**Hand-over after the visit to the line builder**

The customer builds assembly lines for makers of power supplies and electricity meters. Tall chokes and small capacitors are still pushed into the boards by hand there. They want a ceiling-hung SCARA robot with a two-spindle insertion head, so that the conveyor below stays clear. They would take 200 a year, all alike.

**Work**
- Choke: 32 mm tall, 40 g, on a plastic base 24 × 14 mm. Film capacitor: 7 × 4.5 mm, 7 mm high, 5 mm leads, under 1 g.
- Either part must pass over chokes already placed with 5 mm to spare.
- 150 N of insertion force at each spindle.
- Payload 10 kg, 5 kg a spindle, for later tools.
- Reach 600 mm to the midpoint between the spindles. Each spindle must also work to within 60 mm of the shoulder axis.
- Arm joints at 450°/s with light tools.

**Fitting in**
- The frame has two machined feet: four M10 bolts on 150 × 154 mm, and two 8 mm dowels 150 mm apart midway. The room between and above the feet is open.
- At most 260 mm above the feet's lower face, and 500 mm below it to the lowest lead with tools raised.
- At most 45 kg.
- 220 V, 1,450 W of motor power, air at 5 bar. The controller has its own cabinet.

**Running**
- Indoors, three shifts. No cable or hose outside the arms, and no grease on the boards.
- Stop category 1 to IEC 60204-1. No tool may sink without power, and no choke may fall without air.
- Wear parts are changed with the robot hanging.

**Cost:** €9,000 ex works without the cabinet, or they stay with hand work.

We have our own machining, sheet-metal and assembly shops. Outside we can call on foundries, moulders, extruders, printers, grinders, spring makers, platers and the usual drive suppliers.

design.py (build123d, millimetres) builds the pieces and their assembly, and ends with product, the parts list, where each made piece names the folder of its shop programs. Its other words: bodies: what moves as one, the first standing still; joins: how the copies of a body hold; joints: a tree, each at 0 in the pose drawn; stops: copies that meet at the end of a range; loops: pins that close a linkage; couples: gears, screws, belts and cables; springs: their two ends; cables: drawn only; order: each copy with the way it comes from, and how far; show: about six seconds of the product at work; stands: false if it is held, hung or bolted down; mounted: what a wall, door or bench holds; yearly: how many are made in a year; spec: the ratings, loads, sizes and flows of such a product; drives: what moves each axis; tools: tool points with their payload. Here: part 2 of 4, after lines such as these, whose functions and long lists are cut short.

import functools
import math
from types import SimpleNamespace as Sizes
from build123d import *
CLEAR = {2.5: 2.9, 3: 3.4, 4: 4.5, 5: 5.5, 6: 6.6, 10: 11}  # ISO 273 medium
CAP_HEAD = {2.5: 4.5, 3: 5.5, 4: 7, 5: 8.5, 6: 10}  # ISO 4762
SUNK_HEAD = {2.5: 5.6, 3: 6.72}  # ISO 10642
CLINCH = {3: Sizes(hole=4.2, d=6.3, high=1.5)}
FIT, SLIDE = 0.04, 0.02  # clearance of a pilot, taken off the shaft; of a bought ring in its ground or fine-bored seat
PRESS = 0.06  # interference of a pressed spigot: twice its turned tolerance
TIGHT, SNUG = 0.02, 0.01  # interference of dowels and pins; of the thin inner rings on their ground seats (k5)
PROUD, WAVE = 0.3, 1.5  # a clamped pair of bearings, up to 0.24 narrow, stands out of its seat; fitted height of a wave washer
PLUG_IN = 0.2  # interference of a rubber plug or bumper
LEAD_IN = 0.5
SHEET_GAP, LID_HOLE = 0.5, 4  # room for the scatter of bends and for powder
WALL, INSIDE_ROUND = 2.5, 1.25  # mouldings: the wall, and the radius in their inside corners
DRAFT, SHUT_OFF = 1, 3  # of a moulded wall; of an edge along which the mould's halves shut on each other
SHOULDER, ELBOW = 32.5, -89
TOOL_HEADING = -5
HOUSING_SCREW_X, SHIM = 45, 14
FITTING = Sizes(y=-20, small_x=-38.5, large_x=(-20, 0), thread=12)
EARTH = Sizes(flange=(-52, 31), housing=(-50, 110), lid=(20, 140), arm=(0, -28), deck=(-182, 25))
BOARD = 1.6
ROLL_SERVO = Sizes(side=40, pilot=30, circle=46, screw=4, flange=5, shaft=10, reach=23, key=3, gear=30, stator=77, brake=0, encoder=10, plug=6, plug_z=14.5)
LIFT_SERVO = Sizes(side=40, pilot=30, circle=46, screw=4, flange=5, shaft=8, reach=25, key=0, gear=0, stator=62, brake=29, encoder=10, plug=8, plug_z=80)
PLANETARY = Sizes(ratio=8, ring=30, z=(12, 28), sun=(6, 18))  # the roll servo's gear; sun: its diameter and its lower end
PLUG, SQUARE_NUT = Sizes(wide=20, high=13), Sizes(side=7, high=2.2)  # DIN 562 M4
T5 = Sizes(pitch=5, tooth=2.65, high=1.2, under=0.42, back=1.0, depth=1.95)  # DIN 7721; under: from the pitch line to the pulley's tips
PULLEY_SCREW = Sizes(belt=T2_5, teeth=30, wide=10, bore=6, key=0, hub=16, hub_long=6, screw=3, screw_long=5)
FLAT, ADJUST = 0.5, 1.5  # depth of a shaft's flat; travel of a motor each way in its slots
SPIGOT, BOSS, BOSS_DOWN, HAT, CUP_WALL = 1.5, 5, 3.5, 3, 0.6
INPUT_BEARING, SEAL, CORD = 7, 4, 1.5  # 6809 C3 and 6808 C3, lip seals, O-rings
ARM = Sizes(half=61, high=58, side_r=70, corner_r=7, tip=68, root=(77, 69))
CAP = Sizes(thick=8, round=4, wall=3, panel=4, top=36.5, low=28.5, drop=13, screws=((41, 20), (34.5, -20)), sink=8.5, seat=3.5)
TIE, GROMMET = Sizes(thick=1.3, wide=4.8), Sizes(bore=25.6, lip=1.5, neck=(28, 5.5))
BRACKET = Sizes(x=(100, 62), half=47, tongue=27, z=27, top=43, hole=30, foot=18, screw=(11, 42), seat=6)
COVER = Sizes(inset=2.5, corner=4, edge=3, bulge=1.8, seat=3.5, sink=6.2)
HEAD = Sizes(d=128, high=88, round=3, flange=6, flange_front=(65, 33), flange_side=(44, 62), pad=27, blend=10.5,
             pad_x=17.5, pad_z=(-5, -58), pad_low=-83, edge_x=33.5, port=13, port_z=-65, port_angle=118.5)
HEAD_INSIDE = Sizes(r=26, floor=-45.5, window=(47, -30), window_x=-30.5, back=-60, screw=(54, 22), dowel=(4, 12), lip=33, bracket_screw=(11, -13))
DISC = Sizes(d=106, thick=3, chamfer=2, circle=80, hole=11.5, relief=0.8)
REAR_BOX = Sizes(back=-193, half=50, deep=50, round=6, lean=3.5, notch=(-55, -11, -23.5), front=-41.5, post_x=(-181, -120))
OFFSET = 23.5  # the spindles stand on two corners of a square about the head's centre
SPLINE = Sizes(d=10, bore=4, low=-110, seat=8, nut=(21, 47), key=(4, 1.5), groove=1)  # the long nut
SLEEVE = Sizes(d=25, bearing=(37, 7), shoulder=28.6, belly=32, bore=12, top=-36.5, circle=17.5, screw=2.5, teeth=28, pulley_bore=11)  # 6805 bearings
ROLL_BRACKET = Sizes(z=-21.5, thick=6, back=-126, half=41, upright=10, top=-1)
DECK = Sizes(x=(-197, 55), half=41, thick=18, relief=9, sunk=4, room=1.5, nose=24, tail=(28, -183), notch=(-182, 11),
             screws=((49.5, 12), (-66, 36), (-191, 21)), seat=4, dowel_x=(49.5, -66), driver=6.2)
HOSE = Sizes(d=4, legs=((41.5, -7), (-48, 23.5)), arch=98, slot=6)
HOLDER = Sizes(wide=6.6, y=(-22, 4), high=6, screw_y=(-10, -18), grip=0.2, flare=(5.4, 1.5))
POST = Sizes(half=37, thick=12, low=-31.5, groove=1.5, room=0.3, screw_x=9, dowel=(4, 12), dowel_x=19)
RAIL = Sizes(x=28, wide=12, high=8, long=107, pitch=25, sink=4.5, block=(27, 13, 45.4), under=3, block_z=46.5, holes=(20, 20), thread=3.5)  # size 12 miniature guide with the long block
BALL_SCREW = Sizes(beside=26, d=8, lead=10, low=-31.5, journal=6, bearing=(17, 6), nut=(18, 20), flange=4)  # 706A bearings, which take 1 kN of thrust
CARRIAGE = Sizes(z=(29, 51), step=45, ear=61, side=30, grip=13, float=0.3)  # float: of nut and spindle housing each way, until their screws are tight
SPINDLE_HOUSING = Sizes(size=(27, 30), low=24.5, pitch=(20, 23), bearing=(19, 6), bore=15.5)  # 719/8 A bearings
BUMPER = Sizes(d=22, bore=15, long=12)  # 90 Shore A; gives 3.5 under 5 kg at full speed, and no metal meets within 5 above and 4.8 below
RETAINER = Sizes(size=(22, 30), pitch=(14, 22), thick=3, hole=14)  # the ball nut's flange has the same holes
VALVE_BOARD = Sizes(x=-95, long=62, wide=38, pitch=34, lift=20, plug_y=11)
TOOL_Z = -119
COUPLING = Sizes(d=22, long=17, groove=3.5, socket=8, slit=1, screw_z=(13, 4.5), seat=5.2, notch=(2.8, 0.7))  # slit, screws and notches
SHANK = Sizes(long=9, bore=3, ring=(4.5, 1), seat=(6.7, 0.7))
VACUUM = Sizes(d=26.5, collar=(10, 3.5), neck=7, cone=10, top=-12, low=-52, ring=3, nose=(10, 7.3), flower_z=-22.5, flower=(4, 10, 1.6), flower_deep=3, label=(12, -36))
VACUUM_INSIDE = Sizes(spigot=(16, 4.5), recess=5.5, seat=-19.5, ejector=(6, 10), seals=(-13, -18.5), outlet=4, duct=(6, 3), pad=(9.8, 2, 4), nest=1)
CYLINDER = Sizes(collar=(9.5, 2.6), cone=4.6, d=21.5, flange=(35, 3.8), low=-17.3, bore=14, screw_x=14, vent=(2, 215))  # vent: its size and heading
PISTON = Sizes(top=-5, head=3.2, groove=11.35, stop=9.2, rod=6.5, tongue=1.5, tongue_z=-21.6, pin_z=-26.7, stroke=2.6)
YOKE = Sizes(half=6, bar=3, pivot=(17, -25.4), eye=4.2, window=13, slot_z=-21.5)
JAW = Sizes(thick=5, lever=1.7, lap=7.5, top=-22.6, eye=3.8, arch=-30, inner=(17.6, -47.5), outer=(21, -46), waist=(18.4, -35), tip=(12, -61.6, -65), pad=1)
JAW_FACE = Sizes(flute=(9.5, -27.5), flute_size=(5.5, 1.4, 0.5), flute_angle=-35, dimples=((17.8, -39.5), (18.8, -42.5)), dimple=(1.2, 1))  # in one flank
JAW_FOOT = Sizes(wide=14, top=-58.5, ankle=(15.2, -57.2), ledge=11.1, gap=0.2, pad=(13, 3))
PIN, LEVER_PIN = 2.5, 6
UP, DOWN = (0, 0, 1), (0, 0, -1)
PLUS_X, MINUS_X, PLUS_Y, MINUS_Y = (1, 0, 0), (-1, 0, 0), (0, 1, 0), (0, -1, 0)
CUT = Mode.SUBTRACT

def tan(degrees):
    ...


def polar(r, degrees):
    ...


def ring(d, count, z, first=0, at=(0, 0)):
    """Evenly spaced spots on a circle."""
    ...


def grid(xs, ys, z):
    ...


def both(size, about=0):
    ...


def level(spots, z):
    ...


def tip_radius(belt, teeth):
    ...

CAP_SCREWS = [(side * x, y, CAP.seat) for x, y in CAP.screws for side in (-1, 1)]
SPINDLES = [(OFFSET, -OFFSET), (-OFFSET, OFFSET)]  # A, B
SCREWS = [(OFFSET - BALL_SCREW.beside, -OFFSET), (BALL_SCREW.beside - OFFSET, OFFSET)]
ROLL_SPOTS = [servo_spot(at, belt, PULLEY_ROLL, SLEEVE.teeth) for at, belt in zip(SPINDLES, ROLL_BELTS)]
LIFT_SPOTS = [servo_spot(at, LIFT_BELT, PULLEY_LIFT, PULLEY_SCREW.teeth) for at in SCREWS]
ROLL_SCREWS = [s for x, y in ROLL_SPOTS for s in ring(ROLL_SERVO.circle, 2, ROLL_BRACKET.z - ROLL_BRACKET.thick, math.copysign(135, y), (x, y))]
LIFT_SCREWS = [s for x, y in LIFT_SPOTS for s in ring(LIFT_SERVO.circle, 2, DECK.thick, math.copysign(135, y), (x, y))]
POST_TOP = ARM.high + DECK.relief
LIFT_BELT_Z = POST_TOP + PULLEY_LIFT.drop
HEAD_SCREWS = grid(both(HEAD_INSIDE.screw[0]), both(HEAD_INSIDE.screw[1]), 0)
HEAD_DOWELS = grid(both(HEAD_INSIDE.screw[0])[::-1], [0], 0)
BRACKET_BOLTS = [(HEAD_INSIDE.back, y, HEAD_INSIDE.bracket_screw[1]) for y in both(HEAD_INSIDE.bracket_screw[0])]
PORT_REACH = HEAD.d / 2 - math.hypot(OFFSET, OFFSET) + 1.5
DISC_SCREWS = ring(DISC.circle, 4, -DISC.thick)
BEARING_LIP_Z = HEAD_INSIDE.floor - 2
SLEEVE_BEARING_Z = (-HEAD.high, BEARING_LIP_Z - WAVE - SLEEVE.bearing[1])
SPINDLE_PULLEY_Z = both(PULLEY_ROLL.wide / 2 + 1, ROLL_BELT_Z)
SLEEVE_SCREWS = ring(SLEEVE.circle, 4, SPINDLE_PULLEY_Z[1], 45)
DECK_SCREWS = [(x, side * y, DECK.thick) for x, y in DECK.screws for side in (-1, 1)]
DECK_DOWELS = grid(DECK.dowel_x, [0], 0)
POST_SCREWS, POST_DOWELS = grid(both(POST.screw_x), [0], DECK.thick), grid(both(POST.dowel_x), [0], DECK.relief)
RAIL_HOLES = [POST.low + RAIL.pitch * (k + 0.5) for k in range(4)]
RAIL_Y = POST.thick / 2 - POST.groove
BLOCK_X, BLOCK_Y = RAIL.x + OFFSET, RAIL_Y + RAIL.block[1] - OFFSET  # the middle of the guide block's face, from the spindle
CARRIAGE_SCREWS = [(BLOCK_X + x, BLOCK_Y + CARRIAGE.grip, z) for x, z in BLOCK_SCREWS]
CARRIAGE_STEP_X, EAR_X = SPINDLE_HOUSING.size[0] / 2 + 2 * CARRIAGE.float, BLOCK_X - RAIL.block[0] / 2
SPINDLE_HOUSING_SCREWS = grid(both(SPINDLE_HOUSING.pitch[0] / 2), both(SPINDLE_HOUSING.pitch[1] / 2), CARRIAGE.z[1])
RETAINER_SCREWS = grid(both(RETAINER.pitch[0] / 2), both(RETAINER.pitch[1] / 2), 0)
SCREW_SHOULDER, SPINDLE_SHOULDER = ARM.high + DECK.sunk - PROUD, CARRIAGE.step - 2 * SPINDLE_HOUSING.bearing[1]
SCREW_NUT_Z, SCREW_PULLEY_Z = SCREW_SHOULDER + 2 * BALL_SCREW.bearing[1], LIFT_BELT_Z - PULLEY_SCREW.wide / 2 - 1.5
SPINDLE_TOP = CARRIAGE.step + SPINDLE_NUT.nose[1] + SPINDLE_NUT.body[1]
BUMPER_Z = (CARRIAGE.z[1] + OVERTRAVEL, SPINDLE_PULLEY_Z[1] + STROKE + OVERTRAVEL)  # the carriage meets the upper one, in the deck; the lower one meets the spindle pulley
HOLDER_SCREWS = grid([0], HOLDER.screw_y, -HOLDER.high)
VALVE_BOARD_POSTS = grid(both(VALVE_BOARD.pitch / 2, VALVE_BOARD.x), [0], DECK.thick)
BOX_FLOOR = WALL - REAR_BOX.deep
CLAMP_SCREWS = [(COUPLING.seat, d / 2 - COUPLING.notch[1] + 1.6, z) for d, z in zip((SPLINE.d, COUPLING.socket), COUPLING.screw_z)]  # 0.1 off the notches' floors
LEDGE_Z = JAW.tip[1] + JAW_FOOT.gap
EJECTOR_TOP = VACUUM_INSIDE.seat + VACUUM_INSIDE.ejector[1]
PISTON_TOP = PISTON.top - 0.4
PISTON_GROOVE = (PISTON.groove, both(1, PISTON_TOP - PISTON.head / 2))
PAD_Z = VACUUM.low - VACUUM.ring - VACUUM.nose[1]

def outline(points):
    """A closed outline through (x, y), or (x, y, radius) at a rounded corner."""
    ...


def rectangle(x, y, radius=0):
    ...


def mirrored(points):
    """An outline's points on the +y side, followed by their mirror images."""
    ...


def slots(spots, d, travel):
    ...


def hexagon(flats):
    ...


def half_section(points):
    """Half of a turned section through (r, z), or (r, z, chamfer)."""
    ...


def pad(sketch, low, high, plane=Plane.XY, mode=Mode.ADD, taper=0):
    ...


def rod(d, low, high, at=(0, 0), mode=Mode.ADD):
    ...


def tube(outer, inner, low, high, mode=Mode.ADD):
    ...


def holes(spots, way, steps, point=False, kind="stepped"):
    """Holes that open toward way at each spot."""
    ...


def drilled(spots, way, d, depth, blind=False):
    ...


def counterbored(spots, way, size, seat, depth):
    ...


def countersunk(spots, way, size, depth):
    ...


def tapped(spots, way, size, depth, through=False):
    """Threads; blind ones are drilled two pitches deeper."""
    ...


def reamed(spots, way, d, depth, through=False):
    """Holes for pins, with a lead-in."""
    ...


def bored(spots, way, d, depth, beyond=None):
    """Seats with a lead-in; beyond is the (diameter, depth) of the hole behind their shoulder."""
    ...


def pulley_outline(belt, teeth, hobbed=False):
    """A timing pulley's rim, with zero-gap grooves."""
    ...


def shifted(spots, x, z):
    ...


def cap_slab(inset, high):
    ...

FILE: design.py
def cap_panel(inset):
    """The raised panel, which runs out over the cap's upper edge."""
    def section(shrink, z):
        top, low, foot = CAP.top - shrink, CAP.low - shrink, shrink - CAP.drop
        return Plane.XY.offset(z) * outline([(top + 0.6, ARM.high / 2 + 3), (-top - 0.6, ARM.high / 2 + 3), (-low, foot, 8 - shrink), (low, foot, 8 - shrink)])

    with BuildPart() as panel:
        loft([section(inset - 2.7, CAP.thick - inset - CAP.round - 0.5), section(inset + 2.4, CAP.thick + CAP.panel - inset)])
        add(cap_slab(inset, CAP.thick + CAP.panel), mode=Mode.INTERSECT)
    return panel.part


@functools.cache
def cap_body(inset):
    with BuildPart() as body:
        add(cap_slab(inset, CAP.thick))
        add(cap_panel(inset))
    return body.part


def cap_room():
    boss = CAP.sink / 2 + 2.6
    with BuildPart() as room:
        add(cap_body(CAP.wall))
        with Locations(*level(CAP_SCREWS, 0)):
            Cone(boss, boss + 0.2, CAP.thick + CAP.panel, align=(Align.CENTER, Align.CENTER, Align.MIN), mode=CUT)
    return room.part


def make_end_cap():
    room = cap_room()
    with BuildPart() as cap:
        add(cap_body(0))
        add(room, mode=CUT)
        seat = CAP.thick - CAP.seat
        holes(level(CAP_SCREWS, CAP.thick), UP, [(CAP.sink + 0.2, 0), (CAP.sink, seat), (CLEAR[4] + 0.15, seat), (CLEAR[4], CAP.thick)])
    return cap.part


def cover_side_view(c, inset):
    """Sloping back, flat crown, falling roof and bowed front."""
    (back, front), (heel, heel_r) = c.foot, c.heel
    with BuildSketch() as sketch:
        with BuildLine():
            Polyline((c.crown, c.high), (heel, c.high), (back, c.step), (back + 0.2, 0), (front - 0.2, 0), (front, c.step))
            ThreePointArc((front, c.step), c.belly, c.brow)
            TangentArc((c.crown, c.high), c.brow, tangent=(1, 0))
        make_face()
        if inset:
            offset(amount=-inset, kind=Kind.INTERSECTION)
        for corner, radius in (((heel, c.high), heel_r), (c.brow, c.nose_r)):
            if radius > inset:
                fillet(sketch.vertices().sort_by_distance((*corner, 0))[0], radius - inset)
    return sketch.sketch


def cover_hood(c, inset):
    """What stands on a cover's plinth, so far inside its skin: step, creased hood and four scoops."""
    side = lambda z: c.half - COVER.inset - inset - (z - c.step) * tan(c.lean)
    low, (tip_x, tip_z, crease, fade) = c.step - inset, c.crease
    view = cover_side_view(c, inset)
    with BuildPart() as hood:
        pad(view, -c.half, c.half, Plane.XZ)
        pad(outline([(side(c.plinth - inset - 1), c.plinth - inset - 1), (side(c.high + 1), c.high + 1), (-side(c.high + 1), c.high + 1), (-side(c.plinth - inset - 1), c.plinth - inset - 1)]),
            c.back, c.front, Plane.YZ, Mode.INTERSECT)
        if COVER.edge > inset:
            flanks = [f for f in hood.faces() if abs(f.normal_at().Y) > 0.9]
            fillet([e for f in flanks for e in f.edges() if e.center().Z > c.step + 1], COVER.edge - inset)
    with BuildPart() as skirt:  # the lower flank swells toward the back, under a crease that runs out ahead
        start = c.screw_x[0] + c.scoop / 2
        section = outline([(side(0) + COVER.bulge, 0), (side(crease) + COVER.bulge, crease), (side(fade) - 0.7, fade), (side(fade) - 4, fade), (side(0) - 4, 0)])
        run = Vector(tip_x - start, side(tip_z) - side(crease) - COVER.bulge, tip_z - crease)
        extrude(Plane.YZ.offset(start) * section, amount=1.1 * run.length, dir=run)
        pad(view, -c.half, c.half, Plane.XZ, Mode.INTERSECT)
        split(bisect_by=Plane.XY.offset(c.plinth - inset - 1))
        mirror(about=Plane.XZ)
    with BuildPart() as shape:
        add(hood.part)
        add(skirt.part)
        for x, y, _ in c.screws:
            out_x, out_y, r = math.copysign(1, x), math.copysign(1, y), c.scoop + inset
            corner = (x - out_x * r, y - out_y * r)
            scoop = outline([(*corner, r), (corner[0] + out_x * 40, corner[1]), (corner[0] + out_x * 40, corner[1] + out_y * 40), (corner[0], corner[1] + out_y * 40)])
            pad(scoop, low, c.high + 1, mode=CUT, taper=-DRAFT)
    return shape.part


def cover_plinth(c, inset):
    with BuildPart() as plinth:
        pad(rectangle((c.back + inset, c.front - inset), both(c.half - inset), COVER.corner - inset), 0, c.plinth - inset, taper=DRAFT)
        if inset:
            fillet(plinth.edges().group_by(Axis.Z)[-1], INSIDE_ROUND)
    return plinth.part


def cover_shape(c):
    with BuildPart() as shape:
        add(cover_hood(c, 0))
        add(cover_plinth(c, 0))
    return shape.part


def cover_room(c):
    """The hollow, rounded wherever two walls meet"""
    with BuildPart() as room:
        add(cover_hood(c, WALL + INSIDE_ROUND))
        offset(amount=INSIDE_ROUND, kind=Kind.ARC)
        add(cover_plinth(c, WALL))
        boss = COVER.sink / 2 + 2
        for x, y, _ in c.screws:  # screw bosses, run out into their corners
            out_x, out_y = math.copysign(1, x), math.copysign(1, y)
            corner = (x - out_x * boss, y - out_y * boss)
            long = 2 * boss if min(c.front - x, x - c.back) > boss + WALL + 2 else 20
            pad(outline([(*corner, boss - 0.5), (corner[0] + out_x * long, corner[1], 2), (corner[0] + out_x * long, corner[1] + out_y * 20), (corner[0], corner[1] + out_y * 20)]),
                0, c.step, mode=CUT, taper=-DRAFT)
    return room.part


def make_cover(c):
    """The tall cover over the J2 motor, or the long one over the lift belts."""
    room = cover_room(c)
    with BuildPart() as cover:
        add(cover_shape(c))
        add(room, mode=CUT)
        seat = c.step - COVER.seat
        holes(level(c.screws, c.step), UP, [(COVER.sink + 0.4, 0), (COVER.sink, seat), (CLEAR[3] + 0.15, seat), (CLEAR[3], c.step)])
    return cover.part


# ---------------------------------------------------------------- head
def head_outline():
    """The barrel, with a flat pad blended into each side."""
    r, blend, corner = HEAD.d / 2, HEAD.blend, Vector(HEAD.pad, HEAD.flange_side[1])
    angle = math.degrees(math.atan2(corner.Y, corner.X) - math.acos(((r + blend) ** 2 + corner.length ** 2 - blend ** 2) / (2 * (r + blend) * corner.length)))
    with BuildSketch() as sketch:
        with BuildLine():
            CenterArc((0, 0), r, -angle, 2 * angle)
            RadiusArc(polar(r, angle), corner, blend)
            Line(corner, (-corner.X, corner.Y))
            RadiusArc((-corner.X, corner.Y), polar(r, 180 - angle), blend)
            CenterArc((0, 0), r, 180 - angle, 2 * angle)
            RadiusArc(polar(r, 180 + angle), -corner, blend)
            Line(-corner, (corner.X, -corner.Y))
            RadiusArc((corner.X, -corner.Y), polar(r, -angle), blend)
        make_face()
        fillet([v for v in sketch.vertices() if abs(v.Y) > corner.Y - 0.01], HEAD.round + 1)
    return sketch.sketch


def head_flange_outline():
    (front, nose), (shoulder, side) = HEAD.flange_front, HEAD.flange_side
    return outline(mirrored([(front, nose), (shoulder, side), (-shoulder, side), (-front, nose)]))


def rim_outline():
    """Flange and barrel together, as a mill leaves them."""
    with BuildSketch() as sketch:
        add(head_flange_outline())
        add(head_outline())
    return sketch.sketch


def head_pocket_outline():
    return rectangle(both(OFFSET + HEAD_INSIDE.r), both(OFFSET + HEAD_INSIDE.r), HEAD_INSIDE.r)


def bracket_seat():
    return rectangle((-HEAD.d, HEAD_INSIDE.back), both(HEAD.d / 2))


def belt_window():
    """Seen from behind: the roll belts pass here."""
    return rectangle(both(HEAD_INSIDE.window[0]), (HEAD_INSIDE.floor, HEAD_INSIDE.window[1]), 5.5)


def port_frames():
    """For each spindle, a frame on its axis whose x points out through its port."""
    return [Location((*at, HEAD.port_z), (0, 0, HEAD.port_angle + turn)) for at, turn in zip(SPINDLES, (180, 0))]


def make_head_housing():
    low, roof, side = -HEAD.high, HEAD_INSIDE.window[1], HEAD.flange_side[1]
    with BuildPart() as head:
        pad(head_outline(), low, 0)
        fillet(head.edges().group_by(Axis.Z)[0], HEAD.round)
        pad(head_flange_outline(), -HEAD.flange, 0)
        pad(head_pocket_outline(), HEAD_INSIDE.floor, 0, mode=CUT)
        pad(bracket_seat(), roof - 2, 0, mode=CUT)
        pad(belt_window(), -HEAD.d, HEAD_INSIDE.window_x, Plane.YZ, CUT)
        bored([(*at, low) for at in SPINDLES], DOWN, SLEEVE.bearing[0] + SLIDE, BEARING_LIP_Z - low, (HEAD_INSIDE.lip, HEAD_INSIDE.floor - low))
        for frame in port_frames():
            drilled([(frame * Pos(PORT_REACH, 0, 0)).position], frame.x_axis.direction, HEAD.port, PORT_REACH - SLEEVE.belly / 2)
        tapped(HEAD_SCREWS, UP, 5, 10)
        reamed(HEAD_DOWELS, UP, HEAD_INSIDE.dowel[0] - TIGHT, HEAD_INSIDE.dowel[1] / 2)
        tapped(BRACKET_BOLTS, MINUS_X, 5, 9.5)
        tapped(level(DISC_SCREWS, low), DOWN, 3, 7)
        for way in (PLUS_Y, MINUS_Y):  # threads for a camera and its light
            y = way[1] * side
            tapped([(x, y, z) for x in both(HEAD.pad_x) for z in HEAD.pad_z], way, 4, 7)
            tapped([*((x, y, HEAD.pad_low) for x in both(HEAD.pad_x)), *((x, y, -HEAD.flange / 2) for x in both(HEAD.edge_x))], way, 3, 5)
    return head.part


def make_head_disc():
    """Shuts the spindle bearings in, against their wave washers."""
    with BuildPart() as disc:
        revolve(half_section([(0, 0), (DISC.d / 2, 0), (DISC.d / 2, -DISC.thick, DISC.chamfer), (0, -DISC.thick)]), Axis.Z)
        holes([(*at, 0) for at in SPINDLES], UP, [(HEAD_INSIDE.lip, 0), (HEAD_INSIDE.lip, DISC.relief), (DISC.hole, DISC.relief), (DISC.hole, DISC.thick)])
        countersunk(DISC_SCREWS, DOWN, 3, DISC.thick)
    return disc.part


def make_spline_sleeve():
    """Carries the spline nut between two bearings"""
    low, seat, shoulder, belly = -HEAD.high, (SLEEVE.d + SNUG) / 2, SLEEVE.shoulder / 2, SLEEVE.belly / 2
    first, second, nut = low + SLEEVE.bearing[1], SLEEVE_BEARING_Z[1], SPLINE.nut[0] / 2
    with BuildPart() as sleeve:
        revolve(half_section([(nut, low, LEAD_IN), (seat, low, LEAD_IN), (seat, first), (shoulder, first), (shoulder, first + 1), (belly, first + 1, 0.5),
                              (belly, second - 1, 0.5), (shoulder, second - 1), (shoulder, second), (seat, second), (seat, SLEEVE.top, LEAD_IN),
                              (SLEEVE.bore / 2, SLEEVE.top, 0.3), (SLEEVE.bore / 2, low + SPLINE.nut[1]), (nut, low + SPLINE.nut[1])]), Axis.Z)
        tapped([(belly, 0, HEAD.port_z)], PLUS_X, SPLINE.key[0], belly - nut + 0.5, through=True)
        tapped(level(SLEEVE_SCREWS, SLEEVE.top), UP, SLEEVE.screw, SLEEVE.top - low - SPLINE.nut[1], through=True)
    return sleeve.part


def make_spindle_pulley():
    """T5 pulley on the sleeve's upper end"""
    low, top = SPINDLE_PULLEY_Z
    seat, bore = (SLEEVE.d + SNUG + FIT) / 2, SLEEVE.pulley_bore / 2
    with BuildPart() as pulley:
        pad(pulley_outline(T5, SLEEVE.teeth, hobbed=True), low, top)
        revolve(half_section([(0, low), (seat + LEAD_IN, low), (seat, low + LEAD_IN), (seat, SLEEVE.top), (bore, SLEEVE.top), (bore, top), (0, top)]), Axis.Z, mode=CUT)
        countersunk(SLEEVE_SCREWS, UP, SLEEVE.screw, top - SLEEVE.top)
    return pulley.part


def roll_bracket_outline():
    return rectangle((ROLL_BRACKET.back, HEAD_INSIDE.back), both(ROLL_BRACKET.half), 3)


def make_roll_bracket():
    """Carries both roll servos behind the head"""
    b = ROLL_BRACKET
    low, front = b.z - b.thick, HEAD_INSIDE.back
    with BuildPart() as bracket:
        pad(roll_bracket_outline(), low, b.top)
        pad(rectangle((b.back, front - b.upright), both(b.half)), b.z, b.top, mode=CUT)
        pad(slots(ROLL_SPOTS, ROLL_SERVO.pilot, ADJUST), low, b.z, mode=CUT)
        pad(slots(ROLL_SCREWS, CLEAR[4], ADJUST), low, b.z, mode=CUT)
        tapped([(REAR_BOX.post_x[1], 0, low)], DOWN, 4, b.thick, through=True)
        drilled(BRACKET_BOLTS, PLUS_X, CLEAR[5], b.upright)
    return bracket.part


def deck_outline():
    (back, front), (tail, waist), (notch, gap) = DECK.x, DECK.tail, DECK.notch
    return outline(mirrored([(front, DECK.nose, 3), (front - DECK.half + DECK.nose, DECK.half, 3), (waist, DECK.half, 3), (back, tail, 3), (back, gap, 1), (notch, gap, 6.5)]))


def half_turned(sketch):
    """Lift B's sketch, and A's."""
    return [sketch, Rot(0, 0, 180) * sketch]


def block_span():
    return both(RAIL.block[0] / 2 + DECK.room, RAIL.x)


def post_pockets():
    """They take the post's head, and each carriage's ear; a key reaches its screws from the deck's edge."""
    side = POST.thick / 2 + DECK.room
    return [rectangle(both(block_span()[1]), both(side), 3.5), *half_turned(rectangle(block_span(), (0, DECK.half + 4), 3.5))]


def guide_windows():
    """Rail and block rise through these."""
    return half_turned(rectangle(block_span(), (RAIL_Y - 0.5, RAIL_Y + RAIL.block[1] + DECK.room), 3.5))


def retainer_pockets():
    """Each runs out into the post's pocket and an ear's."""
    return half_turned(rectangle((SCREWS[1][0] - RETAINER.size[0] / 2 - 0.5, RAIL.x - RAIL.wide / 2), (0, DECK.half + 4), 3.5))


def hose_slots():
    with BuildSketch() as sketch:
        for union, leg in zip(SPINDLES, HOSE.legs):
            SlotCenterPoint((Vector(union) + Vector(leg)) / 2, leg, HOSE.slot)
    return sketch.sketch


def servo_channel():
    (back, _), (front, _), reach = *LIFT_SPOTS, LIFT_SERVO.side / 2 + ADJUST + 0.5
    return rectangle((back - reach, front + reach), both(DECK.half + 8), 7)


def encoder_pockets():
    """They take the roll servos' upper ends."""
    return slots(ROLL_SPOTS, 0.8 * ROLL_SERVO.side + DECK.room, ADJUST)


def make_deck():
    """Closes the second arm and carries both lifts; z = 0 is its underside"""
    top, relief, sunk, (bore, wide) = DECK.thick, DECK.relief, DECK.sunk, BALL_SCREW.bearing
    with BuildPart() as deck:
        pad(deck_outline(), 0, top)
        for sketch in (*post_pockets(), servo_channel(), encoder_pockets()):
            pad(sketch, 0, relief, mode=CUT)
        for sketch in retainer_pockets():
            pad(sketch, 0, sunk, mode=CUT)
        for sketch in (*guide_windows(), hose_slots()):
            pad(sketch, 0, top, mode=CUT)
        bored([(*at, sunk) for at in SCREWS], DOWN, bore + SLIDE, 2 * wide - PROUD, (RETAINER.hole, top - sunk))
        bored([(*at, 0) for at in SPINDLES], DOWN, BUMPER.d, BUMPER_Z[0] + BUMPER.long - ARM.high, (SPINDLE_HOUSING.bore, top))  # the rotary unions rise through these
        drilled([(a + x, b + y, 0) for a, b in SPINDLES for x, y, _ in SPINDLE_HOUSING_SCREWS], DOWN, DECK.driver, top)
        tapped([(a + x, b + y, sunk) for a, b in SCREWS for x, y, _ in RETAINER_SCREWS], DOWN, 3, 8)
        tapped([(a + x, b + y, 0) for a, b in HOSE.legs for x, y, _ in HOLDER_SCREWS], DOWN, 3, 7.5)
        pad(slots(LIFT_SPOTS, LIFT_SERVO.pilot, ADJUST), relief, top, mode=CUT)
        pad(slots(LIFT_SCREWS, CLEAR[4], ADJUST), relief, top, mode=CUT)
        counterbored(DECK_SCREWS, UP, 4, DECK.seat, top)
        drilled(POST_SCREWS, UP, CLEAR[5], top - relief)
        reamed(DECK_DOWELS, DOWN, POST.dowel[0] - TIGHT, top, through=True)
        reamed(POST_DOWELS, DOWN, POST.dowel[0] - TIGHT, top - relief, through=True)
        tapped(VALVE_BOARD_POSTS, UP, 3, 7.5)
        tapped([(*EARTH.deck, top)], UP, 4, 8.5)
    return deck.part


def make_hose_holder():
    """Under the deck it grips the fixed leg of a spindle's hose, in a hole that is flared at both ends; z = 0 is the deck's underside"""
    h, bore = HOLDER, HOSE.d - HOLDER.grip
    mouth, deep = h.flare
    with BuildPart() as holder:
        pad(rectangle(both(h.wide / 2), h.y, 2), -h.high, 0)
        holes([(0, 0, 0)], UP, [(mouth, 0), (bore, deep), (bore, h.high - deep), (mouth, h.high)])
        drilled(HOLDER_SCREWS, DOWN, CLEAR[3], h.high)
    return holder.part


def post_outline():
    return outline([(POST.half, POST_TOP), (-POST.half, POST_TOP), (-POST.half, POST.low, 2), (POST.half, POST.low, 2)])


def rail_groove(way):
    """Seen from the guide block: the rail lies on the inner shoulder, and clear of the outer one."""
    inner, outer = both(RAIL.wide / 2, RAIL.x)
    return rectangle(sorted((way * inner, way * (outer + POST.room))), (POST.low - 6, POST_TOP + 6), 5.5)


def make_rail_post():
    """Hangs from the deck on two dowels; a shoulder in each face lines up a rail"""
    with BuildPart() as post:
        pad(post_outline(), -POST.thick / 2, POST.thick / 2, Plane.XZ)
        for way in (-1, 1):
            pad(rail_groove(way), *sorted((-way * RAIL_Y, -way * POST.thick)), Plane.XZ, CUT)
            tapped([(way * RAIL.x, way * RAIL_Y, z) for z in RAIL_HOLES], (0, way, 0), 3, POST.thick - POST.groove, through=True)
        tapped(level(POST_SCREWS, POST_TOP), UP, 5, 13)
        reamed(level(POST_DOWELS, POST_TOP), UP, POST.dowel[0], POST.dowel[1] / 2 + 0.5)
    return post.part


def carriage_outline():
    return rectangle((-SPINDLE_HOUSING.size[0] / 2, BLOCK_X + RAIL.block[0] / 2 + 1), both(CARRIAGE.side / 2), 3)


def block_seat():
    """Seen from the guide block, whose reference side lies on the shoulder."""
    return rectangle((EAR_X, EAR_X + RAIL.block[0] + 7), (CARRIAGE.z[0] - 6, CARRIAGE.ear + 6), 5.5)


def make_carriage():
    """Joins the spindle's housing at the origin, the ball nut beside it and the guide block, whose upper screws go through an ear"""
    (low, top), side, nut, back = CARRIAGE.z, CARRIAGE.side, BALL_SCREW.beside, BLOCK_Y + CARRIAGE.grip
    with BuildPart() as carriage:
        pad(carriage_outline(), low, CARRIAGE.ear)
        pad(rectangle((-side, EAR_X), both(side)), top, CARRIAGE.ear, mode=CUT)
        pad(rectangle((EAR_X, BLOCK_X + side), (back, side)), top, CARRIAGE.ear, mode=CUT)
        pad(rectangle((-side, CARRIAGE_STEP_X), both(side)), low, CARRIAGE.step, mode=CUT)
        pad(block_seat(), -BLOCK_Y, side, Plane.XZ, CUT)
        drilled([(0, 0, top)], UP, SPINDLE_HOUSING.bore, top - CARRIAGE.step)
        drilled(SPINDLE_HOUSING_SCREWS, UP, 3 + 2 * CARRIAGE.float, top - CARRIAGE.step)
        drilled([(nut, 0, low)], DOWN, BALL_SCREW.nut[0] + 2 * CARRIAGE.float, top - low)
        tapped(shifted(RETAINER_SCREWS, nut, low), DOWN, 3, 7.5)
        counterbored([(x, side / 2, z) for x, _, z in CARRIAGE_SCREWS if z < top], PLUS_Y, 3, side / 2 - back, side / 2 - BLOCK_Y)
        drilled([(x, y, z) for x, y, z in CARRIAGE_SCREWS if z > top], PLUS_Y, CLEAR[3], CARRIAGE.grip)
    return carriage.part


def spindle_housing_outline():
    return rectangle(both(SPINDLE_HOUSING.size[0] / 2), both(SPINDLE_HOUSING.size[1] / 2), 3)


def make_spindle_housing():
    """Centres itself on the spindle; its screws then clamp the bearings' outer rings up against the carriage"""
    h, top = SPINDLE_HOUSING, CARRIAGE.step - PROUD
    with BuildPart() as housing:
        pad(spindle_housing_outline(), h.low, top)
        bored([(0, 0, top)], UP, h.bearing[0] + SLIDE, top - SPINDLE_SHOULDER, (h.bore, top - h.low))
        bored([(0, 0, h.low)], DOWN, BUMPER.d, BUMPER_Z[1] + BUMPER.long - h.low, (h.bore, BUMPER.long / 2))
        tapped(level(SPINDLE_HOUSING_SCREWS, top), UP, 3, 8.5)
    return housing.part


def retainer_outline():
    return rectangle(both(RETAINER.size[0] / 2), both(RETAINER.size[1] / 2), 3)

def make_bearing_retainer():
    """Clamps a ball screw's pair of bearings up into the deck"""
    with BuildPart() as retainer:
        pad(retainer_outline(), 0, RETAINER.thick)
        rod(RETAINER.hole, 0, RETAINER.thick, mode=CUT)
        countersunk(level(RETAINER_SCREWS, RETAINER.thick), UP, 3, RETAINER.thick)
    return retainer.part


def make_valve_board():
    with BuildPart() as board:
        pad(rectangle(both(VALVE_BOARD.long / 2), both(VALVE_BOARD.wide / 2)), 0, BOARD)
        drilled(grid(both(VALVE_BOARD.pitch / 2), [0], BOARD), UP, 3.2, BOARD)
    return board.part


def rear_tub(inset):
    b = REAR_BOX
    deep, half = b.deep - inset, b.half - inset
    with BuildPart() as tub:
        pad(outline([(0, 0), (b.back + inset, 0), (b.back + inset + deep * tan(b.lean), -deep), (0, -deep)]), -half, half, Plane.XZ)
        pad(outline([(half, 0), (-half, 0), (-half + deep * tan(DRAFT), -deep), (half - deep * tan(DRAFT), -deep)]), b.back, 0, Plane.YZ, Mode.INTERSECT)
        fillet([e for e in tub.edges() if e.center().Z < -1 and e.center().X < -1], b.round - inset)
    return tub.part


def rear_opening():
    """Seen from the side: all that lies ahead of the box's notched front edge."""
    b = REAR_BOX
    notch, top, low = b.notch
    return outline([(notch + top * tan(SHUT_OFF), 0), (notch, top), (b.front - (b.deep + low) * tan(SHUT_OFF), low), (b.front, -b.deep), (HEAD.d / 2, -b.deep), (HEAD.d / 2, 0)])


def make_rear_box():
    """Covers the servos under the second arm; its open end fits round the head."""
    b = REAR_BOX
    with BuildPart() as box:
        add(rear_tub(0))
        add(rear_tub(WALL), mode=CUT)
        pad(rear_opening(), -b.half, b.half, Plane.XZ, CUT)
        with Locations((0, 0, -b.deep / 2)):
            Cone(HEAD.d / 2 + 0.4, HEAD.d / 2 + 1.3, b.deep, mode=CUT)
        drilled(grid(b.post_x, [0], BOX_FLOOR), UP, CLEAR[4], WALL)
    return box.part


# ---------------------------------------------------------------- tools
def make_coupling():
    """Slit at the back, it clamps the spindle from above and an 8 mm shank from below; each screw lies in a notch, so that neither can drop out."""
    r, top, groove = COUPLING.d / 2, COUPLING.long, COUPLING.groove
    with BuildPart() as coupling:
        revolve(half_section([(COUPLING.socket / 2, 0, 0.4), (r, 0, 0.4), (r, groove - 0.5), (r - 0.5, groove - 0.5), (r - 0.5, groove + 0.5), (r, groove + 0.5),
                              (r, top, 0.4), (SPLINE.d / 2, top, 0.4), (SPLINE.d / 2, SHANK.long), (COUPLING.socket / 2, SHANK.long)]), Axis.Z)
        counterbored([(r, y, z) for _, y, z in CLAMP_SCREWS], PLUS_X, 3, r - COUPLING.seat, r)
        tapped([(0, y, z) for _, y, z in CLAMP_SCREWS], PLUS_X, 3, r, through=True)
        pad(rectangle(both(COUPLING.slit / 2), (0, r)), 0, top, mode=CUT)
    return coupling.part


def shank_section():
    """The tool shank from its air hole round to its root, with the seat of its O-ring."""
    seat, r, top = SHANK.seat[0] / 2, (COUPLING.socket - SLIDE) / 2, SHANK.long - 0.05
    return [(SHANK.bore / 2, top - SHANK.seat[1]), (seat, top - SHANK.seat[1]), (seat, top), (r, top, 0.3), (r, 0)]


def shank_notch():
    """Seen from the clamp screw."""
    return rectangle(both(COUPLING.socket), both(COUPLING.notch[0] / 2, COUPLING.screw_z[1]), 1.2)


def make_vacuum_cap():
    v, inside = VACUUM, VACUUM_INSIDE
    (collar, collar_long), spigot, low, ejector = v.collar, (inside.spigot[0] + PRESS) / 2, v.top - inside.spigot[1], inside.ejector[0] / 2
    with BuildPart() as cap:
        revolve(half_section([*shank_section(), (collar / 2, 0), (collar / 2, -collar_long), (collar / 2 - 1, -collar_long), (collar / 2 - 1, -v.neck), (v.d / 2, -v.cone),
                              (v.d / 2, v.top), (spigot, v.top), (spigot, low, 0.4), (ejector, low, 0.3), (ejector, EJECTOR_TOP), (SHANK.bore / 2, EJECTOR_TOP)]), Axis.Z)
        pad(shank_notch(), -COUPLING.socket, COUPLING.notch[1] - COUPLING.socket / 2, Plane.XZ, CUT)
    return cap.part


def label_y():
    return -math.sqrt(VACUUM.d ** 2 - VACUUM.label[0] ** 2) / 2


def make_vacuum_body():
    """The ejector blows out through the cross hole, whose ring of small holes is blind; two ducts lead the vacuum down."""
    v, inside = VACUUM, VACUUM_INSIDE
    r, seat, outlet, ejector = v.d / 2, inside.spigot[0] / 2, inside.outlet / 2, inside.ejector[0] / 2
    top, low = v.top - inside.recess, v.low + inside.recess
    with BuildPart() as body:
        revolve(half_section([(r, v.top), (r, v.low), (seat, v.low, 0.4), (seat, low), (0, low), (0, v.flower_z + 0.5), (outlet, v.flower_z + 0.5),
                              (outlet, inside.seat), (ejector, inside.seat), (ejector, top, 0.2), (seat, top), (seat, v.top, 0.4)]), Axis.Z)
        drilled(grid(both(inside.duct[0]), [0], top), UP, inside.duct[1], top - low)
        drilled([(0, -r, v.flower_z)], MINUS_Y, v.flower[0], v.d)
        for x, z, _ in ring(v.flower[1], 8, 0):  # each runs toward the axis, so that it starts square to the skin
            y = -math.sqrt(r ** 2 - x ** 2)
            drilled([(x, y, v.flower_z + z)], (x / r, y / r, 0), v.flower[2], v.flower_deep, blind=True)
        pad(rectangle(both(r), (-r, label_y())), v.low, v.label[1], mode=CUT)
    return body.part


def make_vacuum_nose():
    v, inside = VACUUM, VACUUM_INSIDE
    spigot, stem = (inside.spigot[0] + PRESS) / 2, inside.pad[2] / 2
    top, under = v.low + inside.spigot[1], v.low - v.ring
    with BuildPart() as nose:
        revolve(half_section([(stem, top), (spigot, top, 0.4), (spigot, v.low), (v.d / 2, v.low), (v.d / 2, under, 0.3),
                              (v.nose[0] / 2, under), (v.nose[0] / 2, PAD_Z, 0.4), (stem, PAD_Z)]), Axis.Z)
    return nose.part


def make_gripper_cylinder():
    c = CYLINDER
    rim, bore = c.low + c.flange[1], c.bore / 2
    with BuildPart() as cylinder:
        revolve(half_section([*shank_section(), (c.collar[0] / 2, 0), (c.collar[0] / 2, -c.collar[1]), (c.d / 2, -c.cone), (c.d / 2, rim), (c.flange[0] / 2, rim, 0.4),
                              (c.flange[0] / 2, c.low), (bore, c.low, LEAD_IN), (bore, PISTON.top), (bore - 3, PISTON.top), (bore - 3, -c.cone), (SHANK.bore / 2, -c.cone)]), Axis.Z)
        pad(shank_notch(), -COUPLING.socket, COUPLING.notch[1] - COUPLING.socket / 2, Plane.XZ, CUT)
        countersunk(grid(both(c.screw_x), [0], rim), UP, 2.5, c.flange[1])
        drilled([(*polar(c.flange[0] / 2, c.vent[1]), (c.low + rim) / 2)], (*polar(1, c.vent[1]), 0), c.vent[0], c.flange[0] / 2 - bore + 0.5)  # vents the spring's room
    return cylinder.part


def make_gripper_piston():
    """Air drives it down against its spring; its tongue lies between the jaws' levers. Its O-ring is squeezed 12 % and runs in pneumatic grease."""
    p = PISTON
    r, top, stop, low = CYLINDER.bore / 2 - FIT, PISTON_TOP, CYLINDER.low + p.stroke, p.pin_z - 3
    under, groove, (below, above) = top - p.head, PISTON_GROOVE[0] / 2, PISTON_GROOVE[1]
    with BuildPart() as piston:
        revolve(half_section([(0, top), (r, top, 0.2), (r, above), (groove, above), (groove, below), (r, below), (r, under), (p.stop / 2, under),
                              (p.stop / 2, stop), (p.rod / 2 - 0.03, stop), (p.rod / 2 - 0.03, low, 0.3), (0, low)]), Axis.Z)
        for y in ((p.tongue / 2, p.rod), (-p.rod, -p.tongue / 2)):
            pad(rectangle(both(p.rod), y), low, p.tongue_z, mode=CUT)
        reamed([(0, p.tongue / 2, p.pin_z)], PLUS_Y, PIN - TIGHT, p.tongue, through=True)
    return piston.part


def yoke_outline():
    (x, z), top, under = YOKE.pivot, CYLINDER.low, CYLINDER.low - YOKE.bar
    half = [(CYLINDER.flange[0] / 2, top), (x + YOKE.eye + 0.3, z + 1.5, 4), (x + YOKE.eye - 0.7, z - YOKE.eye + 0.5, 2.5), (x - 3, z - YOKE.eye + 0.5, 2.5),
            (YOKE.window, z + 2.8, 2.5), (YOKE.window - 3, under, 2.5)]
    return outline([*half, *((-a, *rest) for a, *rest in reversed(half))])


def fork_gap():
    return rectangle(both(YOKE.pivot[0] + 2.5 * YOKE.eye), both(JAW.thick / 2 + 0.05))


def make_gripper_yoke():
    """Guides the piston rod; its two forks carry the jaws."""
    x, z = YOKE.pivot
    with BuildPart() as yoke:
        pad(yoke_outline(), -YOKE.half, YOKE.half, Plane.XZ)
        pad(fork_gap(), 2 * z, YOKE.slot_z, mode=CUT)
        reamed([(0, 0, CYLINDER.low)], UP, PISTON.rod, YOKE.bar, through=True)
        tapped(grid(both(CYLINDER.screw_x), [0], CYLINDER.low), UP, 2.5, CYLINDER.low - YOKE.slot_z, through=True)
        reamed([(a, YOKE.half, z) for a in both(x)], PLUS_Y, PIN - TIGHT, 2 * YOKE.half, through=True)
    return yoke.part


def jaw_outline():
    """Lever, eye and curved finger of the jaw at +x, which reaches in under the winding."""
    (x, z), tip_low, heel, reach = YOKE.pivot, JAW.tip[2], JAW.tip[0] + JAW.pad + 1.6, -3.5
    with BuildSketch() as sketch:
        with BuildLine():
            Polyline((0, JAW.arch), (reach, JAW.arch), (reach, JAW.top - 1), (0, JAW.top), (x + JAW.eye, JAW.top), (x + JAW.eye, z - 2), JAW.waist)
            ThreePointArc(JAW.waist, JAW.outer, (heel, tip_low))
            Polyline((heel, tip_low), (JAW_FOOT.ledge, tip_low), (JAW_FOOT.ledge, LEDGE_Z + 0.3), JAW_FOOT.ankle)
            ThreePointArc(JAW_FOOT.ankle, JAW.inner, (0, JAW.arch))
        make_face()
        for corner, radius in (((x + JAW.eye, JAW.top), 3), (JAW.waist, 8), ((x + JAW.eye, z - 2), 3), ((reach, JAW.arch), 1.5), ((reach, JAW.top - 1), 1.5), (JAW_FOOT.ankle, 6)):
            fillet(sketch.vertices().sort_by_distance((*corner, 0))[0], radius)
    return sketch.sketch


def lever_lap():
    """Here the lever is thinned to lap past the piston's tongue."""
    return rectangle(both(JAW.lap), (JAW.arch - 8, JAW.top + 5), 3.5)


def lever_slot():
    return slots([(0, PISTON.pin_z)], PIN + 0.05, 0.7)


def lever_flute():
    with BuildSketch() as sketch:
        with Locations(JAW_FACE.flute):
            SlotOverall(*JAW_FACE.flute_size[:2], rotation=JAW_FACE.flute_angle)
    return sketch.sketch


def jaw_foot():
    """Seen from the front: here the finger is as wide as the component's base."""
    return rectangle((JAW_FOOT.ledge - 1, JAW.outer[0]), (JAW.tip[2] - 1, JAW_FOOT.top))


def make_gripper_jaw():
    """Its ledge lies over the end of the base: it passes the insertion force, which draws the jaws shut, and keeps the component from tipping."""
    half, foot = JAW.thick / 2, JAW_FOOT.wide / 2
    with BuildPart() as jaw:
        pad(jaw_outline(), -foot, foot, Plane.XZ)
        pad(jaw_foot(), -foot, foot, Plane.XZ, Mode.INTERSECT)
        pad(jaw_outline(), -half, half, Plane.XZ)
        pad(rectangle((0, JAW.tip[0] + JAW.pad), both(foot)), JAW.tip[2], LEDGE_Z, mode=CUT)
        pad(lever_lap(), -half, half - JAW.lever, Plane.XZ, CUT)
        reamed([(YOKE.pivot[0], half, YOKE.pivot[1])], PLUS_Y, PIN + 0.05, JAW.thick, through=True)
        pad(lever_slot(), -half, half, Plane.XZ, CUT)
        pad(lever_flute(), half - JAW_FACE.flute_size[2], half, Plane.XZ, CUT)
        drilled([(x, -half, z) for x, z in JAW_FACE.dimples], MINUS_Y, *JAW_FACE.dimple, blind=True)
    return jaw.part


def make_jaw_pad():
    """Rubber under the ledge; at 5.8 N a side, the two hold 7 N, and with the ledges 50 N mm of tipping, where 3.8 g makes 20."""
    with BuildPart() as rubber:
        pad(rectangle(both(JAW_FOOT.pad[0] / 2), both(JAW_FOOT.pad[1] / 2)), 0, JAW.pad)
    return rubber.part


# ---------------------------------------------------------------- standard parts
def screw_shank(size, length):
    return [(size / 2, -length, min(0.12 * size, 0.6)), (0, -length)]


@functools.cache
def make_cap_screw(size, length):  # ISO 4762
    with BuildPart() as screw:
        revolve(half_section([(0, size), (CAP_HEAD[size] / 2, size, 0.1 * size), (CAP_HEAD[size] / 2, 0), (size / 2, 0), *screw_shank(size, length)]), Axis.Z)
        pad(hexagon({2.5: 2, 3: 2.5, 4: 3, 5: 4, 6: 5}[size]), 0.45 * size, size, mode=CUT)
    return screw.part


@functools.cache
def make_button_screw(size, length):  # ISO 7380
    r, high = 0.95 * size, 0.55 * size
    with BuildPart() as screw:
        revolve(half_section([(0, high), (0.4 * size, high), (0.86 * size, 0.4 * high), (r, 0.15 * high), (r, 0), (size / 2, 0), *screw_shank(size, length)]), Axis.Z)
        pad(hexagon(size / 2 + 0.5), 0.4 * high, high, mode=CUT)
    return screw.part


def make_pan_screw(size, length):  # ISO 7045
    high = 0.775 * size
    with BuildPart() as screw:
        rod(2 * size, 0, high)
        fillet(screw.edges().group_by(Axis.Z)[-1], 0.44 * size)
        revolve(half_section([(0, 0), (size / 2, 0), *screw_shank(size, length)]), Axis.Z)
        with Locations((0, 0, high)):
            for turn in (0, 90):
                Box(size, 0.22 * size, 1.2 * high, rotation=(0, 0, turn), mode=CUT)
    return screw.part


@functools.cache
def make_sunk_screw(size, length):  # ISO 10642
    r = SUNK_HEAD[size] / 2
    with BuildPart() as screw:
        revolve(half_section([(0, 0), (r, 0), (size / 2, size / 2 - r), *screw_shank(size, length)]), Axis.Z)
        pad(hexagon(size - 1), -0.44 * size, 0, mode=CUT)
    return screw.part


@functools.cache
def make_set_screw(size, length):  # ISO 4026
    with BuildPart() as screw:
        revolve(half_section([(0, 0), (size / 2, 0), *screw_shank(size, length)]), Axis.Z)
        pad(hexagon(size / 2), -0.39 * length, 0, mode=CUT)
    return screw.part


@functools.cache
def make_dowel(d, length):  # ISO 2338
    with BuildPart() as dowel:
        revolve(half_section([(0, 0), (d / 2, 0, d / 10), (d / 2, length, d / 10), (0, length)]), Axis.Z)
    return dowel.part


@functools.cache
def make_ring(outer, inner, high):
    """A clinch standoff, a bumper, or the room that a coil spring or a wave washer fills"""
    with BuildPart() as plain:
        tube(outer, inner, 0, high)
    return plain.part


def make_wave_washer(bore):
    """Presses a bearing's outer ring along its seat; 3 high when free."""
    return make_ring(bore - 0.5, 0.87 * bore, WAVE)


@functools.cache
def make_clinch_nut(size):
    with BuildPart() as nut:
        tube(CLINCH[size].d, size, 0, CLINCH[size].high)
        tube(CLINCH[size].hole, size, -0.9, 0)
    return nut.part


def make_hex_spacer(size, length):
    """Male below, female above."""
    with BuildPart() as spacer:
        pad(hexagon(2 * size - 1), 0, length)
        revolve(half_section([(0, 0), (size / 2, 0), *screw_shank(size, 6)]), Axis.Z)
        drilled([(0, 0, length)], UP, size, 10)
    return spacer.part


@functools.cache
def make_panel_nut():
    with BuildPart() as nut:
        pad(hexagon(14), 0, 3)
        rod(FITTING.thread, 0, 3, mode=CUT)
    return nut.part


def make_hex_nut():  # ISO 4032 M4
    with BuildPart() as nut:
        pad(hexagon(7), 0, 3.2)
        rod(4, 0, 3.2, mode=CUT)
    return nut.part


def make_square_nut():
    """The corner of a servo's case keeps it from turning."""
    with BuildPart() as nut:
        pad(rectangle(both(SQUARE_NUT.side / 2), both(SQUARE_NUT.side / 2), 0.6), 0, SQUARE_NUT.high)
        rod(4, 0, SQUARE_NUT.high, mode=CUT)
    return nut.part


def make_stud():
    with BuildPart() as stud:
        revolve(half_section([(0, 0), (2, 0), (2, 10, 0.48), (0, 10)]), Axis.Z)
    return stud.part


def make_shim():
    """Slips in from below, astride its screw; its thickness is picked to fill what the housing's bends leave"""
    with BuildPart() as shim:
        pad(rectangle(both(SHIM / 2), both(SHIM / 2), 1), 0, SHEET_GAP)
        pad(rectangle(both(CLEAR[4] / 2), (0, SHIM)), 0, SHEET_GAP, mode=CUT)
        rod(CLEAR[4], 0, SHEET_GAP, mode=CUT)
    return shim.part


def make_cable_tie():
    with BuildPart() as tie:
        tube(GROMMET.neck[0] + 2 * TIE.thick, GROMMET.neck[0], 0, TIE.wide)
        pad(rectangle(both(2.5), (GROMMET.neck[0] / 2 + 0.5, GROMMET.neck[0] / 2 + 5)), 0, TIE.wide)
    return tie.part


def make_lock_nut(n):
    """Its nose bears on a bearing's inner ring alone."""
    top = n.nose[1] + n.body[1]
    with BuildPart() as nut:
        pad(hexagon(0.87 * n.body[0]), n.nose[1], top)
        rod(n.nose[0], 0, n.nose[1])
        rod(n.thread, 0, top, mode=CUT)
    return nut.part


def make_o_ring(bore, cord):
    with BuildPart() as o_ring:
        Torus((bore + cord) / 2, cord / 2)
    return o_ring.part


def raceway(bore, outer, wide, gap):
    """The inner ring's land and groove, from below."""
    land, deep = bore / 2 + 0.16 * (outer - bore) + gap, 0.06 * (outer - bore)
    return [(land, wide / 2 - 2 * deep), (land - deep, wide / 2 - deep), (land - deep, wide / 2 + deep), (land, wide / 2 + 2 * deep)]


@functools.cache
def make_inner_ring(bore, outer, wide):
    groove = raceway(bore, outer, wide, 0)
    land = groove[0][0]
    with BuildPart() as race:
        revolve(half_section([(bore / 2, 0, 0.3), (land, 0), *groove, (land, wide), (bore / 2, wide, 0.3)]), Axis.Z)
    return race.part


@functools.cache
def make_outer_ring(bore, outer, wide):
    """With its balls and shields as one ring"""
    balls, land = raceway(bore, outer, wide, 0.05)[::-1], outer / 2 - 0.16 * (outer - bore)
    shield = balls[0][0]
    with BuildPart() as race:
        revolve(half_section([(land, 0), (outer / 2, 0, 0.3), (outer / 2, wide, 0.3), (land, wide), (land, wide - 0.3), (shield, wide - 0.3), *balls, (shield, 0.3), (land, 0.3)]), Axis.Z)
    return race.part


def make_lip_seal(j):
    lip, case = j.shaft / 2, j.seal / 2
    with BuildPart() as seal:
        revolve(half_section([(lip + 0.8, SEAL), (case, SEAL, 0.3), (case, 0), (case - 1.2, 0), (case - 1.2, SEAL - 1.2), (lip + 1.8, SEAL - 1.2), (lip + 1.8, 0.3), (lip, 0.3), (lip, 1)]), Axis.Z)
    return seal.part


def make_grommet(panel):
    """A tie draws its neck shut on the harness; its slit is left out"""
    hole, bore, lip, (neck, long) = BRACKET.hole / 2, GROMMET.bore / 2, GROMMET.lip, GROMMET.neck
    with BuildPart() as grommet:
        revolve(half_section([(bore, -lip, 0.5), (hole + lip, -lip, 0.5), (hole + lip, 0), (hole, 0), (hole, panel), (hole + lip, panel), (hole + lip, panel + lip, 0.5),
                              (neck / 2, panel + lip), (neck / 2, panel + lip + long), (bore, panel + lip + long, 0.5)]), Axis.Z)
    return grommet.part


def make_port_plug():
    with BuildPart() as plug:
        revolve(half_section([(0, 0), ((HEAD.port + PLUG_IN) / 2, 0, 0.4), ((HEAD.port + PLUG_IN) / 2, -7, 0.8), (HEAD.port / 2 - 2, -7), (HEAD.port / 2 - 2, -2), (0, -2)]), Axis.Z)
    return plug.part


# ---------------------------------------------------------------- reducers, for j = J1 or J2
def roller_path(j, gap):
    """The crossed rollers' V between the two rings, from below."""
    r, middle = j.race / 2 + gap, (j.ring_z + j.hat_z - HAT - 1) / 2
    return [(r, j.ring_z), (r, middle - 3), (r + 3, middle), (r, middle + 3)]


def make_flexspline(j):
    rim, hat, cup, under = j.ring_d / 2 - 1.02, j.hat / 2, j.cup / 2, j.hat_z - HAT
    with BuildPart() as flexspline:
        revolve(half_section([(hat, j.hat_z), (rim, j.hat_z), (rim, under), (cup + CUP_WALL, under), (cup + CUP_WALL, j.out_z + 2), (cup, j.out_z + 2),
                              (cup, under + CUP_WALL), (hat, under + CUP_WALL)]), Axis.Z)
        drilled(level(j.ring_spots, j.hat_z), UP, CLEAR[j.screw], HAT)
    return flexspline.part


def make_bearing_outer(j):
    """The seal in its lower edge is left out"""
    r, under = j.ring_d / 2, j.hat_z - HAT
    with BuildPart() as race:
        revolve(half_section([*roller_path(j, 0.05), (j.race / 2 + 0.05, under), (r - 1, under), (r - 1, j.hat_z), (r, j.hat_z), (r, j.ring_z, 0.4)]), Axis.Z)
        drilled(j.ring_spots, DOWN, CLEAR[j.screw], j.ring_t)
    return race.part


def make_bearing_inner(j):
    top, bore = j.hat_z - HAT - 1, j.cup / 2 + 3
    with BuildPart() as race:
        revolve(half_section([*roller_path(j, 0), (j.race / 2, top), (bore, top), (bore, j.seam_z), (j.spline_d / 2, j.seam_z, 0.3), (j.spline_d / 2, j.ring_z)]), Axis.Z)
        drilled(level(j.out_spots, top), UP, j.screw, top - j.seam_z)
    return race.part


def make_circular_spline(j):
    teeth, seat = j.cup / 2 + CUP_WALL + 0.05, j.out_z + SPIGOT + 0.2
    with BuildPart() as spline:
        revolve(half_section([(teeth, j.seam_z), (j.spline_d / 2, j.seam_z, 0.3), (j.spline_d / 2, j.out_z, 0.4), (j.out_pilot / 2, j.out_z), (j.out_pilot / 2, seat), (teeth, seat)]), Axis.Z)
        drilled(level(j.out_spots, j.seam_z), UP, CLEAR[j.screw], j.seam_z - j.out_z)
    return spline.part


def make_wave_generator(j):
    """The hollow input shaft with its cam and flexible ball bearing."""
    shaft, collar, cam, low = (j.shaft + SNUG) / 2, j.shaft / 2 + 1.5, j.cup / 2 - 0.05, j.spacer_z - BOSS_DOWN + 1
    under, over, seat = j.out_z + 2.3, j.ring_z + 2, j.low_bearing_z + INPUT_BEARING
    with BuildPart() as wave:
        revolve(half_section([(j.bore / 2, low), (shaft, low, 0.5), (shaft, seat), (collar, seat), (collar, under), (cam, under, 0.3), (cam, over, 0.3), (collar, over),
                              (collar, j.top_bearing_z), (shaft, j.top_bearing_z), (shaft, j.shaft_top - 4), ((j.shaft - FIT) / 2, j.shaft_top - 4),
                              ((j.shaft - FIT) / 2, j.shaft_top, 0.3), (j.bore / 2, j.shaft_top)]), Axis.Z)
        drilled(level(j.pulley_spots, j.shaft_top), UP, 3, 8)
    return wave.part


# ---------------------------------------------------------------- servos and belts; a servo's shaft points down from its flange
def servo_section(s):
    """The case behind the flange, with its corners relieved for the screws."""
    half, cut = s.side / 2, s.circle / 2 * math.sqrt(0.5) - CAP_HEAD[s.screw] / 2 - 0.5
    quarter = [(half, cut), (cut + 1, cut), (cut, cut + 1), (cut, half)]
    return outline([(x * c - y * n, x * n + y * c) for c, n in ((1, 0), (0, 1), (-1, 0), (0, -1)) for x, y in quarter])


def servo_front(s, long):
    """The flange with its pilot and holes, and so much of the case."""
    with BuildPart() as front:
        pad(rectangle(both(s.side / 2), both(s.side / 2), 3), 0, s.flange)
        pad(servo_section(s), s.flange, long)
        revolve(half_section([(0, 0), ((s.pilot - FIT) / 2, 0), ((s.pilot - FIT) / 2, -2.5, 0.3), (0, -2.5)]), Axis.Z)
        rod(s.shaft + 0.1, -2.5, long, mode=CUT)
        drilled(ring(s.circle, 4, 0, 45), DOWN, CLEAR[s.screw], s.flange)
    return front.part


def servo_shaft(s, top):
    with BuildPart() as shaft:
        revolve(half_section([(0, -s.reach), (s.shaft / 2 - 0.01, -s.reach, 0.4), (s.shaft / 2 - 0.01, top), (0, top)]), Axis.Z)
        if s.key:  # DIN 6885
            pad(rectangle((0, s.shaft / 2 + s.key / 2 - 0.5), both(s.key / 2 - 0.01)), 2 - s.reach, -6)
        else:
            pad(rectangle((s.shaft / 2 - FLAT, s.shaft), both(s.shaft)), -s.reach, -6, mode=CUT)
    return shaft.part


def make_servo_stator(s):
    """A geared servo's stands on its gear case."""
    with BuildPart() as stator:
        if s.gear:
            pad(servo_section(s), s.gear, s.stator)
            rod(PLANETARY.sun[0] + 0.1, s.gear, s.stator, mode=CUT)
        else:
            add(servo_front(s, s.stator))
        rod(0.5 * s.side + 1, s.gear + 12, s.stator - 10, mode=CUT)
    return stator.part


def make_servo_rotor(s):
    """A geared servo's ends in the sun pinion."""
    top = s.stator + s.brake + 5
    with BuildPart() as rotor:
        if s.gear:
            rod(*PLANETARY.sun, top)
        else:
            add(servo_shaft(s, top))
        rod(0.5 * s.side, s.gear + 12.1, s.stator - 10.1)
    return rotor.part


def make_gear_case(s):
    """Holds the ring gear and the output's bearings."""
    with BuildPart() as case:
        add(servo_front(s, s.gear))
        rod(PLANETARY.ring + 0.1, PLANETARY.z[0] - 0.1, s.gear, mode=CUT)
    return case.part


def make_gear_output(s):
    """The keyed shaft, with the carrier and its planets as one ring"""
    (low, top), (sun, sun_low) = PLANETARY.z, PLANETARY.sun
    with BuildPart() as output:
        add(servo_shaft(s, low))
        rod(PLANETARY.ring, low, top)
        rod(sun + 0.1, sun_low - 0.5, top, mode=CUT)
    return output.part


def make_servo_brake(s):
    with BuildPart() as brake:
        pad(servo_section(s), s.stator, s.stator + s.brake)
        rod(s.shaft + 0.1, s.stator, s.stator + s.brake, mode=CUT)
    return brake.part


def make_servo_encoder(s):
    low = s.stator + s.brake
    with BuildPart() as encoder:
        rod(0.8 * s.side, low, low + s.encoder)
        chamfer(encoder.edges().group_by(Axis.Z)[-1], 1.5)
        rod(0.6 * s.side, low, low + s.encoder - 3, mode=CUT)
    return encoder.part


def make_servo_plug(s):
    """Socket and keyed plug for the power and encoder leads."""
    face = s.side / 2
    with BuildPart() as plug:
        pad(rectangle((face, face + 2), both(PLUG.wide / 2 - 1.5)), *both(PLUG.high / 2 - 1, s.plug_z))
        pad(outline([(face + 2, -PLUG.wide / 2), (face + s.plug, -PLUG.wide / 2, 1), (face + s.plug, PLUG.wide / 2, 1), (face + 2, PLUG.wide / 2)]), *both(PLUG.high / 2, s.plug_z))
        if s.gear:  # the motor's own leads run down the gear case to the socket
            pad(rectangle((face, face + 1.2), both(2)), s.plug_z, s.gear + 10)
    return plug.part


def make_motor_pulley(p):
    """Flanged stock pulley about the belt's middle, hub up."""
    half, rim = p.wide / 2 + 0.5, 2 * tip_radius(p.belt, p.teeth) + 2 * p.belt.back + 2.5
    top = half + 1 + p.hub_long
    with BuildPart() as pulley:
        pad(pulley_outline(p.belt, p.teeth), -half, half)
        rod(rim, -half - 1, -half)
        rod(rim, half, half + 1)
        rod(p.hub, half + 1, top)
        rod(p.bore, -half - 1, top, mode=CUT)
        if p.key:
            pad(rectangle((0, p.bore / 2 + p.key / 2 - 0.3), both(p.key / 2)), -half - 1, top, mode=CUT)
        drilled([pulley_screw_spot(p, p.hub / 2)], PLUS_X, p.screw, p.hub / 2)
    return pulley.part


def pulley_screw_spot(p, x=None):
    """Where the set screw's outer end lies when it bears on the key or flat."""
    seat = p.bore / 2 + (p.key / 2 - 0.5 if p.key else -FLAT)
    return x or seat + p.screw_long, 0, p.wide / 2 + 1.5 + p.hub_long / 2


def make_belt(belt, wide, small, large, span):
    """A toothed belt's back, from the motor pulley at the origin to the other along +x; its teeth are left out"""
    def loop(grow):
        a, b = tip_radius(belt, small) + grow, tip_radius(belt, large) + grow
        angle = math.degrees(math.acos((a - b) / span))
        (ax, ay), (bx, by) = polar(a, angle), polar(b, angle)
        with BuildSketch() as sketch:
            with BuildLine():
                ThreePointArc((ax, ay), (-a, 0), (ax, -ay))
                Line((ax, -ay), (span + bx, -by))
                ThreePointArc((span + bx, -by), (span + b, 0), (span + bx, by))
                Line((span + bx, by), (ax, ay))
            make_face()
        return sketch.sketch

    with BuildPart() as band:
        pad(loop(belt.back), -wide / 2, wide / 2)
        pad(loop(0), -wide / 2, wide / 2, mode=CUT)
    return band.part


# ---------------------------------------------------------------- ball splines, ball screws and guides
GROOVE_ANGLE = SHOULDER - 90 + ELBOW + HEAD.port_angle - TOOL_HEADING


def make_spline_shaft():
    """Hollow, with its ends machined to order: a notch below, a bearing seat and threads above."""
    r, seat = SPLINE.d / 2, SPLINE.seat / 2
    with BuildPart() as shaft:
        revolve(half_section([(SPLINE.bore / 2, SPLINE.low), (r - 0.01, SPLINE.low, 0.4), (r - 0.01, SPINDLE_SHOULDER), (seat, SPINDLE_SHOULDER), (seat, SPINDLE_TOP, 0.4),
                              (2.5, SPINDLE_TOP), (2.5, SPINDLE_TOP - 6), (SPLINE.bore / 2, SPINDLE_TOP - 6)]), Axis.Z)
        for x, y, _ in ring(SPLINE.d, 2, 0, GROOVE_ANGLE):
            rod(2 * SPLINE.groove, SPLINE.low + 2, SPINDLE_SHOULDER - 5, (x, y), CUT)
        pad(rectangle(both(r), (r - COUPLING.notch[1], 2 * r)), *both(COUPLING.notch[0] / 2, TOOL_Z + COUPLING.screw_z[0]), mode=CUT)
    return shaft.part


def make_spline_nut():
    (d, long), (wide, deep) = SPLINE.nut, SPLINE.key
    with BuildPart() as nut:
        tube(d - SLIDE, SPLINE.d + 0.1, -HEAD.high, long - HEAD.high)
        for x in both(SPLINE.d / 2):  # the rows of balls
            rod(2 * SPLINE.groove - 0.1, -HEAD.high, long - HEAD.high, (x, 0))
        pad(rectangle((d / 2 - deep, d), both(wide / 2 + 0.02)), *both(wide / 2 + 0.02, HEAD.port_z), mode=CUT)
    return nut.part


def make_ball_screw():
    r, journal, top = BALL_SCREW.d / 2, BALL_SCREW.journal / 2, LIFT_BELT_Z + PULLEY_SCREW.wide / 2 + 1.5 + PULLEY_SCREW.hub_long
    low, seat = BALL_SCREW.low, SCREW_PULLEY_Z
    with BuildPart() as screw:
        revolve(half_section([(0, low), (r, low, 0.4), (r, SCREW_SHOULDER), (journal, SCREW_SHOULDER), (journal, seat), (journal - 0.01, seat), (journal - 0.01, top, 0.3), (0, top)]), Axis.Z)
        pad(rectangle((journal - FLAT, r), both(r)), top - 8, top, mode=CUT)
    return screw.part
